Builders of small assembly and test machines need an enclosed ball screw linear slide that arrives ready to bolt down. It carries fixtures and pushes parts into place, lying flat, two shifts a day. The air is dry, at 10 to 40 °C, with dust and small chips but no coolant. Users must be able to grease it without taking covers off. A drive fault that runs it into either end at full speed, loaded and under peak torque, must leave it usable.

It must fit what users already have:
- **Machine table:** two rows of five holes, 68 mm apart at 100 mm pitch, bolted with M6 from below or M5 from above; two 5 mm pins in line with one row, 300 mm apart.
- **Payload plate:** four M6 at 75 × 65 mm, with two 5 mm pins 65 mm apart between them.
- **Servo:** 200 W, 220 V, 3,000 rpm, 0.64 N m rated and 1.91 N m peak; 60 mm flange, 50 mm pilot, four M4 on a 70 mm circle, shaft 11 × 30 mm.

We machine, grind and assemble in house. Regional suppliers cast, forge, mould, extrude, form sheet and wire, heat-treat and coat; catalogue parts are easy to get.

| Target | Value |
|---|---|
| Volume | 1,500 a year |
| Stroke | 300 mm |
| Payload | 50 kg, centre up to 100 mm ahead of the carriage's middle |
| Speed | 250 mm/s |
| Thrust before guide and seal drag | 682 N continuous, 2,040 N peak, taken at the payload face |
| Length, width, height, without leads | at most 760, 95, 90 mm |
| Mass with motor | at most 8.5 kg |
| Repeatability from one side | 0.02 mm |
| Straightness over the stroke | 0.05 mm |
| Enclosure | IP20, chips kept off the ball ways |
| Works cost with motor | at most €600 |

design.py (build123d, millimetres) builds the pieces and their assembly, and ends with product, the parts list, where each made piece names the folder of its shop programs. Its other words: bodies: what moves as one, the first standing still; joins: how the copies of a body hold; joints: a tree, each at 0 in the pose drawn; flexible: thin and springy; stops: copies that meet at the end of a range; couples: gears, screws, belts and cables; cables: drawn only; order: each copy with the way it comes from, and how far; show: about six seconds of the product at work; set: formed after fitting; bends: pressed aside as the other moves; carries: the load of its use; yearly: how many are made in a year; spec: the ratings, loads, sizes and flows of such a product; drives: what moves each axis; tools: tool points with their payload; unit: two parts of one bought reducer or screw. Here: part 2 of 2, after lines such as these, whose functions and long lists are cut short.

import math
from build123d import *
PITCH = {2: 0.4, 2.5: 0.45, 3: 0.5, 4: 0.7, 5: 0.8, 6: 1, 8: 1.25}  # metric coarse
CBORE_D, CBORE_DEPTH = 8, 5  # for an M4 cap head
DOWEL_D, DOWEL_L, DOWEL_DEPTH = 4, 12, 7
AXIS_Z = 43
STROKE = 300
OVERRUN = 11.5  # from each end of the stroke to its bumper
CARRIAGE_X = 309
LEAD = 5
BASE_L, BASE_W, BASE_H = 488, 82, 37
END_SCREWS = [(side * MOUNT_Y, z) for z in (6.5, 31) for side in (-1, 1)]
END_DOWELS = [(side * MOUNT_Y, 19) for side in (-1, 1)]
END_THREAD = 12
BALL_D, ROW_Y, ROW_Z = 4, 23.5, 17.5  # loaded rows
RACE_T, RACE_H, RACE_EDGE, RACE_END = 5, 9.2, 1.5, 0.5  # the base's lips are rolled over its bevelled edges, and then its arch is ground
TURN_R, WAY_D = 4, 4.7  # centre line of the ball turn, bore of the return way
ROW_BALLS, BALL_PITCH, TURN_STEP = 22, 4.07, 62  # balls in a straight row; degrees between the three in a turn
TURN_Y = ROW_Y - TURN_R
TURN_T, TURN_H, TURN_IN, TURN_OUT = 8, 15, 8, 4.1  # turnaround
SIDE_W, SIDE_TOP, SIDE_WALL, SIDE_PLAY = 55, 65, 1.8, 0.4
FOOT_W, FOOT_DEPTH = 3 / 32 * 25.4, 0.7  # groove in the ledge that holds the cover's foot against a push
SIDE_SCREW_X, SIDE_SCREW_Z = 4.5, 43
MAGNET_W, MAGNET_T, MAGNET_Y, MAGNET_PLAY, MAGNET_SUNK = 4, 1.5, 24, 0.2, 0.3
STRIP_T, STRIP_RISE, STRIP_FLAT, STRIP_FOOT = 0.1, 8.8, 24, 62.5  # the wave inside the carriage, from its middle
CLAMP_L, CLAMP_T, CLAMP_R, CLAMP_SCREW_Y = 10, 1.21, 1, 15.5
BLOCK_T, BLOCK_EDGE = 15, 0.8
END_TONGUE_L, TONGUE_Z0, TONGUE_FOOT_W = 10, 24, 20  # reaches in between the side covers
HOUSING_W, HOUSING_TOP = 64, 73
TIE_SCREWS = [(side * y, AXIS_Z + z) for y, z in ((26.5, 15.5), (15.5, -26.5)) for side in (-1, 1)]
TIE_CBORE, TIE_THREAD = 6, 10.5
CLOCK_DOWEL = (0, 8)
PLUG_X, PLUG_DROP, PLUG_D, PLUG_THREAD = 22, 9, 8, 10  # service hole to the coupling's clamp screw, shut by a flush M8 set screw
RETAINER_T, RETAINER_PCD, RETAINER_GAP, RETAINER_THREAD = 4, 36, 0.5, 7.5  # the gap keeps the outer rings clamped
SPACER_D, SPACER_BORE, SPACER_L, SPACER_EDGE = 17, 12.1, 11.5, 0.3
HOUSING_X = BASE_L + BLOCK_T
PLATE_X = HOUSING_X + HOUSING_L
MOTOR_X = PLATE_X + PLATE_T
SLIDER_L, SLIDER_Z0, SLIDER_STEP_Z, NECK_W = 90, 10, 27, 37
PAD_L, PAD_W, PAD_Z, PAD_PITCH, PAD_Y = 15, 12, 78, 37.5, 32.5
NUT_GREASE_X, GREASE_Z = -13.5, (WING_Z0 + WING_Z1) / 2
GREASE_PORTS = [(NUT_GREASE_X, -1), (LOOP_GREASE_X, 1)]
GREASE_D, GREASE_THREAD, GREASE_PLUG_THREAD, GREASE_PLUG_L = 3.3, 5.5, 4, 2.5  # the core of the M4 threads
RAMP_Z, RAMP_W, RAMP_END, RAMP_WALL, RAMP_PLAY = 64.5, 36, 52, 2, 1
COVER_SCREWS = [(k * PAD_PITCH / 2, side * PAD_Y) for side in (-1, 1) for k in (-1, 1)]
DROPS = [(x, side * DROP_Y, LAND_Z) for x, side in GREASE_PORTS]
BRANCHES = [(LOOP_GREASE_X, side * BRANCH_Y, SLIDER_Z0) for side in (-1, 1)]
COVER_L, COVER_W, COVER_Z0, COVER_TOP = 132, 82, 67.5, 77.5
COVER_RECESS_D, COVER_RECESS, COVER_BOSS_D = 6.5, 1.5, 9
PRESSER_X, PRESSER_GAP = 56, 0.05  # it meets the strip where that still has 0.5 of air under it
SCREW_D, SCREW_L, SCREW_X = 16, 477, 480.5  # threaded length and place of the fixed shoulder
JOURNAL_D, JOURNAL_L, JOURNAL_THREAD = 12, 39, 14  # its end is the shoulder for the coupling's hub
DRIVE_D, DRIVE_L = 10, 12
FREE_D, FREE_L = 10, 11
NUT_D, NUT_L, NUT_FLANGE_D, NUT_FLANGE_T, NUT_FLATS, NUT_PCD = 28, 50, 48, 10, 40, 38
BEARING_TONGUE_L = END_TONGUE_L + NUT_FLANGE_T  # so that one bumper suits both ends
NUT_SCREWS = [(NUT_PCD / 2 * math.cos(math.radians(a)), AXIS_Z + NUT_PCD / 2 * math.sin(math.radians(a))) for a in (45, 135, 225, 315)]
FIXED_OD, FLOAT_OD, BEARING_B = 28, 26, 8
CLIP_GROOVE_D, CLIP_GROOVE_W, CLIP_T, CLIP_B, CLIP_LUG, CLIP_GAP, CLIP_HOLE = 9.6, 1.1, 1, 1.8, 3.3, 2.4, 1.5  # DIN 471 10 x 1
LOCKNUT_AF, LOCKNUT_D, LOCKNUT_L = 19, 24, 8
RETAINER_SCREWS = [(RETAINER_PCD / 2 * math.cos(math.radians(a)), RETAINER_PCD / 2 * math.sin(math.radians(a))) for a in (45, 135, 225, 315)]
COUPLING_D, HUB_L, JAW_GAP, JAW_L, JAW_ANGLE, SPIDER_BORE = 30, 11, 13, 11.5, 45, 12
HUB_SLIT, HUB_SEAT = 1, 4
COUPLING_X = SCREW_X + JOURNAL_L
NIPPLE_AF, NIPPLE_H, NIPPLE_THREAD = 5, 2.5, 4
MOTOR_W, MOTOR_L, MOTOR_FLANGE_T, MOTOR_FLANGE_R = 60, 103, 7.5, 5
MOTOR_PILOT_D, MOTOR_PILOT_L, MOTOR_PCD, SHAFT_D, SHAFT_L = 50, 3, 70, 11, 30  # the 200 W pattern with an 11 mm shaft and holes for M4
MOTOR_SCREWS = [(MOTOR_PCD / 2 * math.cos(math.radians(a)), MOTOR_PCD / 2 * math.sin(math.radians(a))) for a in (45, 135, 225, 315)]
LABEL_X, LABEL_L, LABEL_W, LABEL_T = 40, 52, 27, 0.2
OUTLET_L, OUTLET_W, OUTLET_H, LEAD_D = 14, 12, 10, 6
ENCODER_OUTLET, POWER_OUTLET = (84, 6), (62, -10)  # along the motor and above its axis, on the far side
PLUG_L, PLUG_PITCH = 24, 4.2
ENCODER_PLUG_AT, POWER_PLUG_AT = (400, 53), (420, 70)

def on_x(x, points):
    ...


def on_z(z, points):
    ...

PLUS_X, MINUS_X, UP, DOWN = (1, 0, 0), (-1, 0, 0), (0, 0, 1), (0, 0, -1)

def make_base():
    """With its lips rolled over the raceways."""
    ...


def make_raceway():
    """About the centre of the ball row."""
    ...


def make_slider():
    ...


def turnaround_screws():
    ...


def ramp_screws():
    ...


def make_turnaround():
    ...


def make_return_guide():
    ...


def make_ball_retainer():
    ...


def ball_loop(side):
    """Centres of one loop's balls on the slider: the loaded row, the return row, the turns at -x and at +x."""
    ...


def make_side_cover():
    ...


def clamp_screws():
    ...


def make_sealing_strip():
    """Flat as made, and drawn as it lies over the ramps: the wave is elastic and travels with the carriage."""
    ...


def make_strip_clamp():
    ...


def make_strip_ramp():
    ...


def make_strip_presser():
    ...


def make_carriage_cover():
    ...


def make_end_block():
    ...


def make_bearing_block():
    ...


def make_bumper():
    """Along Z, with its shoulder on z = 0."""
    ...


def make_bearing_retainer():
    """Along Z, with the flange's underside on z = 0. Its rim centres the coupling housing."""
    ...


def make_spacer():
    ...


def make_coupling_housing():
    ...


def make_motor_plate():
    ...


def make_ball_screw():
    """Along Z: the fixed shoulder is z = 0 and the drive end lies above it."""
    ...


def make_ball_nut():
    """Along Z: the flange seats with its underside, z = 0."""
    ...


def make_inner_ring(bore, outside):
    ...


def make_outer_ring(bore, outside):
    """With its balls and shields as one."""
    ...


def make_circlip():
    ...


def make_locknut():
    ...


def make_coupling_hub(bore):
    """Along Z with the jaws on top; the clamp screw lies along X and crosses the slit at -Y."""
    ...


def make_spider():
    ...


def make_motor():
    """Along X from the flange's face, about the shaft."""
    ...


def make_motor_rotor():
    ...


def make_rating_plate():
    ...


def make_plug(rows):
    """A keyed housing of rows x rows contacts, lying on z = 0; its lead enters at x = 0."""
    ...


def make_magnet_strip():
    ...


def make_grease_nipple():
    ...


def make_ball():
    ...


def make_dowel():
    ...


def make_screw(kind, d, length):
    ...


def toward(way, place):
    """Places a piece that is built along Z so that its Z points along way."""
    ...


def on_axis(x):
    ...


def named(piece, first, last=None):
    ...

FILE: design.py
def threads(places, way, d, depth, pitch=None, male=False):
    return [{"male": male, "d": d, "pitch": pitch or PITCH[d], "from": list(p), "to": [a + depth * b for a, b in zip(p, way)]} for p in places]


if __name__ == "__main__":
    carriage = Pos(CARRIAGE_X, 0, 0)
    half_turn = [Rot(0, 0, 0), Rot(0, 0, 180)]
    turns = [carriage * Pos(end * SLIDER_L / 2, side * TURN_Y, ROW_Z) * Rot(0, 0, 90 - 90 * end) * Rot(90 - 90 * end * side, 0, 0) for end in (-1, 1) for side in (-1, 1)]
    rows = [Pos(0, side * ROW_Y, ROW_Z) * Rot(90 - 90 * side, 0, 0) for side in (-1, 1)]
    motor_at = Pos(MOTOR_X, 0, AXIS_Z)
    hubs = [on_axis(COUPLING_X), on_axis(COUPLING_X + 2 * HUB_L + JAW_GAP) * Rot(0, 180, 90)]
    locknut_x = SCREW_X + 2 * BEARING_B + SPACER_L
    float_x = SCREW_X - SCREW_L - BEARING_B

    raceway, side_cover, magnet, bumper, dowel = make_raceway(), make_side_cover(), make_magnet_strip(), make_bumper(), make_dowel()
    turnaround, return_guide, ball_retainer, ball = make_turnaround(), make_return_guide(), make_ball_retainer(), make_ball()
    ramp, presser, clamp, nipple = make_strip_ramp(), make_strip_presser(), make_strip_clamp(), make_grease_nipple()
    fixed_inner, fixed_outer = make_inner_ring(JOURNAL_D, FIXED_OD), make_outer_ring(JOURNAL_D, FIXED_OD)
    m2x12, m3x6, m3x10, m3x12 = make_screw("cap", 2, 12), make_screw("cap", 3, 6), make_screw("cap", 3, 10), make_screw("cap", 3, 12)
    m4x16, m4x20, m4x65, m5x20 = make_screw("cap", 4, 16), make_screw("cap", 4, 20), make_screw("cap", 4, 65), make_screw("cap", 5, 20)
    button_m3, button_m25, grease_plug = make_screw("button", 3, 8), make_screw("button", 2.5, 6), make_screw("set", 4, GREASE_PLUG_L)

    assembly = Compound(children=[
        Pos(0, 0, 0) * make_base(),  # Base-1
        *[row * raceway for row in rows],  # Raceway
        Pos(0, 0, 0) * make_end_block(),  # End block-1
        Pos(BASE_L, 0, 0) * make_bearing_block(),  # Bearing block-1
        *[toward(MINUS_X, p) * m4x20 for p in on_x(CBORE_DEPTH - BLOCK_T, END_SCREWS)],  # Block screw
        *[toward(PLUS_X, p) * m4x20 for p in on_x(HOUSING_X - CBORE_DEPTH, END_SCREWS)],  # Block screw
        *[toward(PLUS_X, p) * dowel for x in (0, BASE_L) for p in on_x(x - DOWEL_L / 2, END_DOWELS)],  # Dowel
        *[toward(PLUS_X, (x - DOWEL_L / 2, *CLOCK_DOWEL)) * dowel for x in (HOUSING_X, PLATE_X)],  # Dowel
        on_axis(END_TONGUE_L) * bumper,  # Bumper-1
        toward(MINUS_X, (BASE_L - BEARING_TONGUE_L, 0, AXIS_Z)) * bumper,  # Bumper-2
        *[Pos(BASE_L / 2, 0, 0) * turn * side_cover for turn in half_turn],  # Side cover
        *[Pos(BASE_L / 2, side * MAGNET_Y, SIDE_TOP - MAGNET_SUNK) * magnet for side in (1, -1)],  # Magnet strip
        *[toward((0, side, 0), (x, side * SIDE_W / 2, SIDE_SCREW_Z)) * button_m3 for side in (1, -1) for x in (SIDE_SCREW_X, BASE_L - SIDE_SCREW_X)],  # Side cover screw
        carriage * make_sealing_strip(),  # Sealing strip-1
        *[Pos(x, 0, SIDE_TOP + STRIP_T) * clamp for x in (CLAMP_L / 2, BASE_L - CLAMP_L / 2)],  # Strip clamp
        *[Pos(p) * button_m3 for p in on_z(SIDE_TOP + STRIP_T + CLAMP_T, clamp_screws())],  # Clamp screw

        carriage * make_slider(),  # Slider-1
        *[turn * turnaround for turn in turns],  # Turnaround
        *[turn * return_guide for turn in turns],  # Return guide
        *[carriage * toward((end, 0, 0), p) * m2x12 for end in (-1, 1) for p in on_x(end * (SLIDER_L / 2 + TURN_T), turnaround_screws())],  # Turnaround screw
        *[carriage * Pos(p) * ball for side in (-1, 1) for p in ball_loop(side)],  # Ball
        *[carriage * row * ball_retainer for row in rows],  # Ball retainer
        *[carriage * toward(way, p) * grease_plug for way, places in ((UP, DROPS), (DOWN, BRANCHES)) for p in places],  # Grease plug
        *[carriage * toward((0, side, 0), (x, side * (PAD_Y + PAD_W / 2), GREASE_Z)) * nipple for x, side in GREASE_PORTS],  # Grease nipple
        carriage * toward(MINUS_X, (-SLIDER_L / 2, 0, AXIS_Z)) * make_ball_nut(),  # Ball nut-1
        *[carriage * toward(MINUS_X, p) * m5x20 for p in on_x(-SLIDER_L / 2 - NUT_FLANGE_T, NUT_SCREWS)],  # Nut screw
        *[carriage * turn * ramp for turn in half_turn],  # Strip ramp
        *[carriage * Pos(p) * m3x6 for p in on_z(RAMP_Z + RAMP_WALL, ramp_screws())],  # Ramp screw
        carriage * make_carriage_cover(),  # Carriage cover-1
        *[carriage * Pos(k * PRESSER_X, 0, 0) * presser for k in (-1, 1)],  # Strip presser
        *[carriage * Pos(p) * button_m25 for p in on_z(COVER_TOP - COVER_RECESS, COVER_SCREWS)],  # Cover screw

        on_axis(SCREW_X) * make_ball_screw(),  # Ball screw-1
        *[on_axis(SCREW_X + k * BEARING_B) * fixed_inner for k in (0, 1)],  # Fixed bearing inner ring
        *[on_axis(SCREW_X + k * BEARING_B) * fixed_outer for k in (0, 1)],  # Fixed bearing outer ring
        on_axis(float_x) * make_inner_ring(FREE_D, FLOAT_OD),  # Floating bearing inner ring-1
        on_axis(float_x) * make_outer_ring(FREE_D, FLOAT_OD),  # Floating bearing outer ring-1
        on_axis(float_x - CLIP_T) * make_circlip(),  # Circlip-1
        on_axis(HOUSING_X + RETAINER_GAP) * make_bearing_retainer(),  # Bearing retainer-1
        *[on_axis(HOUSING_X + RETAINER_GAP + RETAINER_T) * Pos(p) * m3x10 for p in RETAINER_SCREWS],  # Retainer screw
        on_axis(locknut_x - SPACER_L) * make_spacer(),  # Spacer-1
        on_axis(locknut_x) * make_locknut(),  # Locknut-1
        Pos(locknut_x + LOCKNUT_L / 2, 0, AXIS_Z + JOURNAL_D / 2 + 4) * make_screw("set", 4, 4),  # Locknut set screw-1

        Pos(HOUSING_X, 0, 0) * make_coupling_housing(),  # Coupling housing-1
        toward((0, -1, 0), (HOUSING_X + PLUG_X, -HOUSING_W / 2, AXIS_Z - PLUG_DROP)) * make_screw("set", PLUG_D, 8),  # Access plug-1
        Pos(PLATE_X, 0, 0) * make_motor_plate(),  # Motor plate-1
        *[toward(PLUS_X, p) * m4x65 for p in on_x(MOTOR_X - TIE_CBORE, TIE_SCREWS)],  # Tie screw
        hubs[0] * make_coupling_hub(DRIVE_D),  # Screw hub-1
        on_axis(COUPLING_X + HUB_L) * make_spider(),  # Spider-1
        hubs[1] * make_coupling_hub(SHAFT_D),  # Motor hub-1
        *[hub * toward(MINUS_X, (-HUB_SEAT, -PLUG_DROP, HUB_L / 2)) * m3x12 for hub in hubs],  # Hub screw
        motor_at * make_motor(),  # Servo motor-1
        motor_at * make_motor_rotor(),  # Servo rotor-1
        motor_at * Pos(LABEL_X, 0, MOTOR_W / 2) * make_rating_plate(),  # Rating plate-1
        *[motor_at * toward(PLUS_X, p) * m4x16 for p in on_x(MOTOR_FLANGE_T, MOTOR_SCREWS)],  # Motor screw
        Pos(*ENCODER_PLUG_AT, 0) * make_plug(3),  # Encoder plug-1
        Pos(*POWER_PLUG_AT, 0) * make_plug(2),  # Power plug-1
    ])

SERVO = "AC servo motor 200 W 220 V, 60 flange for M4, shaft 11, 0.64 N m, 3000 rpm, with 2500 line encoder"
BALL_SCREW = "ball screw and nut 16 x 5, C7, thread 477 long, 13.5 kN, journals 12 h6 and 10 k5, oil hole in the nut's body"
COUPLING = "clamping jaw coupling 30 x 35, bores 10 and 11, 7.5 N m"
ANGULAR = "angular contact ball bearing 7001, 12 x 28 x 8, sealed, matched for pairs"
LOCKNUT = "ball screw lock nut M12 x 1, 19 square, with brass-padded M4 set screw"
CLEAR_ANODISED = "#c3c3d0 anodised aluminium"
LOOP = 2 * ROW_BALLS + 6
TRAVEL = [BASE_L / 2 + k * (STROKE / 2 + OVERRUN) - CARRIAGE_X for k in (-1, 1)]
LEAD_Y = MOTOR_W / 2 + OUTLET_H / 2 + 1


def screw(name):
    """Bought with a locking patch on its thread (DIN 267-28)."""
    return {"bought": name, "finish": "stainless steel"}


def fit_turnaround(k, end):
    """One turnaround with its return guide pressed in, onto its pegs."""
    return [{"group": f"turn {k}", "steps": [{"put": [f"Turnaround-{k}"]}, put(f"Return guide-{k}", (-end, 0, 0), 10)]},
            put(f"@turn {k}", (end, 0, 0), 15),
            put(named("Turnaround screw", 2 * k - 1, 2 * k), (end, 0, 0), 20)]


def feed_ball(number, x, y):
    """A ball is laid into the end of the open loaded row, and pushed round the turn to its place."""
    end, side = math.copysign(1, x), math.copysign(1, y)
    start = math.degrees(math.atan2(abs(y) - TURN_Y, max(abs(x) - SLIDER_L / 2, 0)))
    turn = [math.radians(a) for a in range(-90, 91, 30) if a > start + 5 or a == start == -90]
    way = [(abs(x), abs(y)), *[(SLIDER_L / 2 + TURN_R * math.cos(a), TURN_Y + TURN_R * math.sin(a)) for a in turn],
           *[((SLIDER_L - BALL_D) / 2, out) for out in (ROW_Y, BASE_W / 2)]]
    return {"put": [f"Ball-{number}"], "path": [[end * (b[0] - a[0]), side * (b[1] - a[1]), 0] for a, b in zip(way, way[1:])]}


def fill_loop(first, side):
    """The return bore from its middle outward, the turns, the loaded row and its wire."""
    hidden = sorted(list(enumerate(ball_loop(side), first))[ROW_BALLS:], key=lambda ball: (abs(ball[1][1]), abs(ball[1][0])))
    row = named("Ball", first, first + ROW_BALLS - 1)
    return [*[feed_ball(number, x, y) for number, (x, y, _) in hidden], put(row[::2], (0, side, 0), 25), put(row[1::2], (0, side, 0), 25),
            put(f"Ball retainer-{first // LOOP + 1}", (0, side, 0), 30)]


def put(copies, way, travel):
    return {"put": [copies] if isinstance(copies, str) else copies, "from": list(way), "travel": travel}


product = {
    "name": "Enclosed ball screw slide, 82 mm, 300 mm stroke",
    "yearly": 1500,
    "pieces": {
        "Base": {"folder": "base", "material": "aluminium 6063-T6", "finish": CLEAR_ANODISED, "set": True,
                 "threads": threads(on_x(0, END_SCREWS), PLUS_X, 4, END_THREAD) + threads(on_x(BASE_L, END_SCREWS), MINUS_X, 4, END_THREAD)},
        "Raceway": {"folder": "raceway", "material": "bearing steel 100Cr6", "finish": "bright steel"},
        "End block": {"folder": "end_block", "material": "aluminium 6061-T6", "finish": "#9c9db2 anodised aluminium"},
        "Bearing block": {"folder": "bearing_block", "material": "aluminium 6061-T6", "finish": CLEAR_ANODISED},
        "Bumper": {"folder": "bumper", "material": "TPU", "finish": "#d9a521 plastic"},
        "Side cover": {"folder": "side_cover", "material": "aluminium 6063-T6", "finish": CLEAR_ANODISED},
        "Sealing strip": {"folder": "sealing_strip", "material": "stainless spring steel 301", "finish": "polished stainless steel", "flexible": True},
        "Strip clamp": {"folder": "strip_clamp", "material": "stainless steel 304", "finish": "stainless steel"},
        "Slider": {"folder": "slider", "material": "case-hardening steel 16MnCr5", "finish": "bright steel"},
        "Turnaround": {"folder": "turnaround", "material": "acetal (POM)", "finish": "black plastic"},
        "Return guide": {"folder": "return_guide", "material": "acetal (POM)", "finish": "black plastic"},
        "Ball retainer": {"folder": "ball_retainer", "material": "stainless spring steel 301", "finish": "stainless steel", "flexible": True},
        "Strip ramp": {"folder": "strip_ramp", "material": "acetal (POM)", "finish": "white plastic"},
        "Strip presser": {"folder": "strip_presser", "material": "PA6", "finish": "black plastic"},
        "Carriage cover": {"folder": "carriage_cover", "material": "ABS", "finish": "#3d4150 plastic"},
        "Bearing retainer": {"folder": "bearing_retainer", "material": "steel C45", "finish": "blackened steel"},
        "Spacer": {"folder": "spacer", "material": "steel C45", "finish": "blackened steel"},
        "Coupling housing": {"folder": "coupling_housing", "material": "aluminium 6063-T6", "finish": "#303036 anodised aluminium"},
        "Motor plate": {"folder": "motor_plate", "material": "aluminium 6061-T6", "finish": CLEAR_ANODISED},

        "Ball screw": {"bought": BALL_SCREW, "material": "bearing steel", "finish": "bright steel", "grams": 725,
                       "threads": threads([(0, 0, 0)], DOWN, SCREW_D, SCREW_L, LEAD, True) + threads([(0, 0, JOURNAL_L)], DOWN, JOURNAL_D, JOURNAL_THREAD, 1, True)},
        "Ball nut": {"bought": BALL_SCREW, "material": "bearing steel", "finish": "grey steel", "grams": 220,
                     "threads": threads([(0, 0, NUT_FLANGE_T)], DOWN, SCREW_D, NUT_L, LEAD)},
        "Fixed bearing inner ring": {"bought": ANGULAR, "material": "bearing steel", "finish": "bright steel", "grams": 6},
        "Fixed bearing outer ring": {"bought": ANGULAR, "material": "bearing steel", "finish": "bright steel", "grams": 16},
        "Floating bearing inner ring": {"bought": "BEARING 6000"},
        "Floating bearing outer ring": {"bought": "BEARING 6000"},
        "Circlip": {"bought": "shaft circlip DIN 471 10 x 1, groove 9.6 x 1.1", "material": "spring steel", "finish": "blackened spring steel", "grams": 0.4},
        "Locknut": {"bought": LOCKNUT, "material": "steel", "finish": "blackened steel", "grams": 14,
                    "threads": threads([(0, 0, 0)], UP, JOURNAL_D, LOCKNUT_L, 1) + threads([(0, JOURNAL_D / 2, LOCKNUT_L / 2)], (0, 1, 0), 4, (LOCKNUT_AF - JOURNAL_D) / 2)},
        "Locknut set screw": {"bought": LOCKNUT, "material": "steel", "finish": "blackened steel", "grams": 0.3,
                              "threads": threads([(0, 0, 0)], DOWN, 4, 4, male=True)},
        "Screw hub": {"bought": COUPLING, "material": "aluminium", "finish": "aluminium", "grams": 21,
                      "threads": threads([(HUB_SLIT / 2, -PLUG_DROP, HUB_L / 2)], PLUS_X, 3, HUB_L)},
        "Motor hub": {"bought": COUPLING, "material": "aluminium", "finish": "aluminium", "grams": 21,
                      "threads": threads([(HUB_SLIT / 2, -PLUG_DROP, HUB_L / 2)], PLUS_X, 3, HUB_L)},
        "Spider": {"bought": COUPLING, "material": "polyurethane", "finish": "red plastic", "grams": 5},
        "Servo motor": {"bought": SERVO, "material": "aluminium", "finish": "#2b2c2c paint", "grams": 920},
        "Servo rotor": {"bought": SERVO, "material": "steel", "finish": "bright steel", "grams": 250},
        "Rating plate": {"bought": "self-adhesive rating plate 52 x 27", "material": "aluminium", "finish": "#d5d8e4 paint", "grams": 0.8},
        "Encoder plug": {"bought": "keyed plug, 9 poles, 4.2 pitch", "material": "PA6", "finish": "white plastic", "grams": 6},
        "Power plug": {"bought": "keyed plug, 4 poles, 4.2 pitch, 600 V 9 A", "material": "PA6", "finish": "white plastic", "grams": 4},
        "Magnet strip": {"bought": "rubber-bonded ferrite magnet strip 4 x 1.5", "material": "bonded ferrite", "finish": "black plastic", "grams": 11},
        "Grease nipple": {"bought": "funnel grease nipple M4", "material": "brass", "finish": "brass", "grams": 0.6,
                          "threads": threads([(0, 0, 0)], DOWN, 4, NIPPLE_THREAD, male=True)},
        "Ball": {"bought": "BALL 4"},
        "Dowel": {"bought": "ISO2338 4x12"},
        "Grease plug": {"bought": "ISO4026 M4x2.5"},  # set flush, with anaerobic thread sealant
        "Block screw": screw("ISO4762 M4x20"),
        "Side cover screw": screw("ISO7380 M3x8"),
        "Clamp screw": screw("ISO7380 M3x8"),
        "Cover screw": screw("ISO7380 M2.5x6"),
        "Turnaround screw": screw("ISO4762 M2x12"),
        "Nut screw": screw("ISO4762 M5x20"),
        "Ramp screw": screw("ISO4762 M3x6"),
        "Retainer screw": screw("ISO4762 M3x10"),
        "Tie screw": screw("ISO4762 M4x65"),
        "Hub screw": screw("ISO4762 M3x12"),
        "Motor screw": screw("ISO4762 M4x16"),
        "Access plug": screw("ISO4026 M8x8"),
    },
    "bodies": {
        "frame": ["Base-1"],
        "carriage": ["Slider-1", "Ball nut-1", "Carriage cover-1", *named("Ball", 2 * LOOP), *named("Turnaround", 4), *named("Return guide", 4),
                     *named("Turnaround screw", 8), *named("Ball retainer", 2), *named("Grease plug", 4), *named("Grease nipple", 2), *named("Nut screw", 4),
                     *named("Strip ramp", 2), *named("Ramp screw", 4), *named("Strip presser", 2), *named("Cover screw", 4)],
        "screw": ["Ball screw-1", *named("Fixed bearing inner ring", 2), "Floating bearing inner ring-1", "Circlip-1", "Spacer-1", "Locknut-1",
                  "Locknut set screw-1", "Screw hub-1", "Spider-1", "Motor hub-1", *named("Hub screw", 2), "Servo rotor-1"],
    },
    "joins": [
        *[[race, "Base-1", "crimp"] for race in named("Raceway", 2)],
        *[[f"Magnet strip-{k}", f"Side cover-{k}", "glue"] for k in (1, 2)],
        *[[f"Dowel-{k}", piece, "press"] for k, piece in enumerate(4 * ["Base-1"] + ["Bearing block-1", "Motor plate-1"], 1)],
        *[[f"Return guide-{k}", f"Turnaround-{k}", "press"] for k in (1, 2, 3, 4)],
        *[[plug, "Slider-1", "glue"] for plug in named("Grease plug", 4)],
        ["Bumper-1", "End block-1", "press"], ["Bumper-2", "Bearing block-1", "press"],
        *[[f"Strip presser-{k}", "Carriage cover-1", "glue"] for k in (1, 2)],
        *[[f"Ball retainer-{k}", f"Turnaround-{k + j}", "snap"] for k in (1, 2) for j in (0, 2)],
        ["Floating bearing inner ring-1", "Ball screw-1", "press"],
        ["Circlip-1", "Ball screw-1", "snap"],
        ["Screw hub-1", "Ball screw-1", "clamp"], ["Motor hub-1", "Servo rotor-1", "clamp"],
        ["Rating plate-1", "Servo motor-1", "glue"],
    ],
    "joints": [
        {"name": "travel", "type": "slide", "on": "frame", "moves": "carriage", "at": [CARRIAGE_X, 0, ROW_Z], "axis": [1, 0, 0], "range": TRAVEL},
        {"name": "screw", "type": "hinge", "on": "frame", "moves": "screw", "at": [SCREW_X + BEARING_B, 0, AXIS_Z], "axis": [1, 0, 0]},
    ],
    "stops": [{"joint": "travel", "at": at, "between": pair} for at, pair in zip(TRAVEL, (["Ball nut-1", "Bumper-1"], ["Slider-1", "Bumper-2"]))],
    "couples": [{"follows": "screw", "drive": "travel", "ratio": -360 / LEAD, "between": ["Ball screw-1", "Ball nut-1"], "unit": True}],
    "bends": [["Sealing strip-1", piece] for piece in (*named("Strip ramp", 2), *named("Strip presser", 2))],
    # 0.64 N m rated and 1.91 N m peak through the 5 mm lead at 85% efficiency; 3000 rpm
    "drives": [{"joint": "travel", "by": ["Servo motor-1", "Servo rotor-1"], "rated": 682, "peak": 2040, "speed": 250, "brake": False}],
    "tools": [{"on": "Slider-1", "at": [CARRIAGE_X, 0, PAD_Z], "payload_kg": 50}],
    "carries": [{"on": ["Slider-1"], "newtons": 490}],
    # Supply: the servo drive in the user's cabinet, 230 V single phase behind a 6 A fuse; its stop button removes the torque (STO).
    # Motor rail: drive output U, V, W and earth, 220 V, 1.6 A rated and 4.7 A peak, by the power plug (9 A) and the 4 x 0.75 mm2 lead.
    # Encoder rail: 5 V, 0.2 A from the drive, by the encoder plug and the screened lead, which returns A, B and index.
    # The earth core ends on the motor's frame, and the screws, in bare threads, bond the body to it.
    "cables": [
        {"d": LEAD_D, "finish": "black rubber", "through": [
            ["frame", [MOTOR_X + ENCODER_OUTLET[0] - OUTLET_L / 2, LEAD_Y, AXIS_Z + ENCODER_OUTLET[1]], [-1, 0, 0]],
            ["frame", [MOTOR_X + 45, LEAD_Y + 1, AXIS_Z + 13], [-1, 0, 0]],
            ["frame", [PLATE_X, LEAD_Y + 2, AXIS_Z + 6], [-1, 0, 0]],
            ["frame", [HOUSING_X, LEAD_Y + 9, AXIS_Z + 10], [-1, 0.2, -0.9]],
            ["frame", [BASE_L - 20, ENCODER_PLUG_AT[1] - 3, 22], [-1, 0.1, -0.6]],
            ["frame", [*ENCODER_PLUG_AT, 1.5 * PLUG_PITCH + 1], [-1, 0, 0]]]},
        {"d": LEAD_D, "finish": "black rubber", "through": [
            ["frame", [MOTOR_X + POWER_OUTLET[0] - OUTLET_L / 2, LEAD_Y, AXIS_Z + POWER_OUTLET[1]], [-1, 0, 0]],
            ["frame", [HOUSING_X, 62, 10], [-1, 0.2, -0.15]],
            ["frame", [*POWER_PLUG_AT, PLUG_PITCH + 1], [-1, 0, 0]]]},
    ],
    "order": [
        {"put": ["Base-1"]},
        *[{"put": [f"Raceway-{k}"], "path": [[0, -side * 2 * RACE_T, 0], [0, 0, BASE_H]]} for k, side in ((1, -1), (2, 1))],
        # The lips are rolled, both arches are ground in the base, and the base is washed and measured for its ball grade
        put(named("Dowel", 2), MINUS_X, 15), put(named("Dowel", 3, 4), PLUS_X, 15),
        {"group": "carriage", "steps": [
            {"put": ["Slider-1"]},
            put(named("Grease plug", 2), UP, 10), put(named("Grease plug", 3, 4), DOWN, 10),
            *[step for k, end in enumerate((-1, -1, 1, 1), 1) for step in fit_turnaround(k, end)],
            *fill_loop(1, -1), *fill_loop(LOOP + 1, 1),
            put(["Ball screw-1", "Ball nut-1"], MINUS_X, 290),
            put(named("Nut screw", 4), MINUS_X, 30),
            put(named("Strip ramp", 2), UP, 20),
            put(named("Ramp screw", 4), UP, 20)]},
        put("@carriage", PLUS_X, BASE_L + 10),
        {"group": "bearing block", "steps": [
            {"put": ["Bearing block-1"]}, put("Bumper-2", MINUS_X, 30), put("Dowel-5", PLUS_X, 15)]},
        put("@bearing block", PLUS_X, 90),
        put(named("Block screw", 5, 8), PLUS_X, 30),
        *[put([f"Fixed bearing inner ring-{k}", f"Fixed bearing outer ring-{k}"], PLUS_X, 60) for k in (1, 2)],
        put("Bearing retainer-1", PLUS_X, 45),
        put(named("Retainer screw", 4), PLUS_X, 20),
        put("Spacer-1", PLUS_X, 45),
        put(["Locknut-1", "Locknut set screw-1"], PLUS_X, 30),
        put("Screw hub-1", PLUS_X, 20),
        put("Hub screw-1", (0, -1, 0), 25),
        put("Spider-1", PLUS_X, 20),
        put("Bumper-1", MINUS_X, 40),  # it waits on the screw, and is pushed home once the end block is on
        put(["Floating bearing inner ring-1", "Floating bearing outer ring-1"], MINUS_X, 20),
        put("Circlip-1", MINUS_X, 10),
        put("End block-1", MINUS_X, 30),
        put(named("Block screw", 4), MINUS_X, 30),
        *[step for k, side in ((1, 1), (2, -1)) for step in (
            {"group": f"side {k}", "steps": [{"put": [f"Side cover-{k}"]}, put(f"Magnet strip-{k}", UP, 10)]},
            {"put": [f"@side {k}"], "path": [[0, 0, FOOT_DEPTH + 0.2], [0, side * 30, 0]]},
            put(named("Side cover screw", 2 * k - 1, 2 * k), (0, side, 0), 20))],
        put("Sealing strip-1", UP, 25),
        put("Strip clamp-1", UP, 15),
        put(named("Clamp screw", 2), UP, 15),
        {"group": "cover", "steps": [{"put": ["Carriage cover-1"]}, put(named("Strip presser", 2), DOWN, 10)]},
        put(named("Grease nipple", 1, 1), (0, -1, 0), 10), put(named("Grease nipple", 2, 2), (0, 1, 0), 10),
        put("@cover", UP, 20),
        put(named("Cover screw", 4), UP, 15),
        put("Strip clamp-2", UP, 15),  # after a full stroke has settled the strip; tightened under a pull of 12 N, which keeps the wave's crown off the cover
        put(named("Clamp screw", 3, 4), UP, 15),
        put("Coupling housing-1", PLUS_X, 50),
        {"group": "motor plate", "steps": [{"put": ["Motor plate-1"]}, put("Dowel-6", MINUS_X, 15)]},
        put("@motor plate", PLUS_X, 15),
        put(named("Tie screw", 4), PLUS_X, 70),
        {"group": "motor", "steps": [
            {"put": ["Servo motor-1", "Servo rotor-1"]},
            put("Rating plate-1", UP, 5),
            put("Motor hub-1", MINUS_X, 30),
            put("Hub screw-2", DOWN, 25)]},
        put("@motor", PLUS_X, 55),  # both hubs are already tight; the motor's jaws plug into the spider
        put(named("Motor screw", 4), PLUS_X, 25),
        put("Access plug-1", (0, -1, 0), 15),
        put(["Encoder plug-1", "Power plug-1"], UP, 20),
    ],
    "show": [
        {"move": {"travel": BASE_L / 2 - STROKE / 2 - CARRIAGE_X}, "seconds": 1.5},
        {"move": {"travel": BASE_L / 2 - STROKE / 6 - CARRIAGE_X}, "seconds": 0.9},
        {"move": {"travel": BASE_L / 2 + STROKE / 6 - CARRIAGE_X}, "seconds": 0.9},
        {"move": {"travel": BASE_L / 2 + STROKE / 2 - CARRIAGE_X}, "seconds": 0.9},
        {"move": {"travel": BASE_L / 2 - STROKE / 2 - CARRIAGE_X}, "seconds": 1.8},
        {"move": {"travel": 0}, "seconds": 1.4},
    ],
    "spec": {
        "grams": 6900,
        "size": [MOTOR_X + MOTOR_L + BLOCK_T, None, PAD_Z],
        "volts": 220, "watts": 200,
        "mates": [["Base-1", "M6"], ["Slider-1", "M6"]],  # it stands by itself, and is bolted down for work
        "loads": [{"on": "Slider-1", "newtons": newtons, "way": list(way), "at": [CARRIAGE_X, 0, PAD_Z]} for newtons, way in ((490, DOWN), (682, PLUS_X))],
    },
}
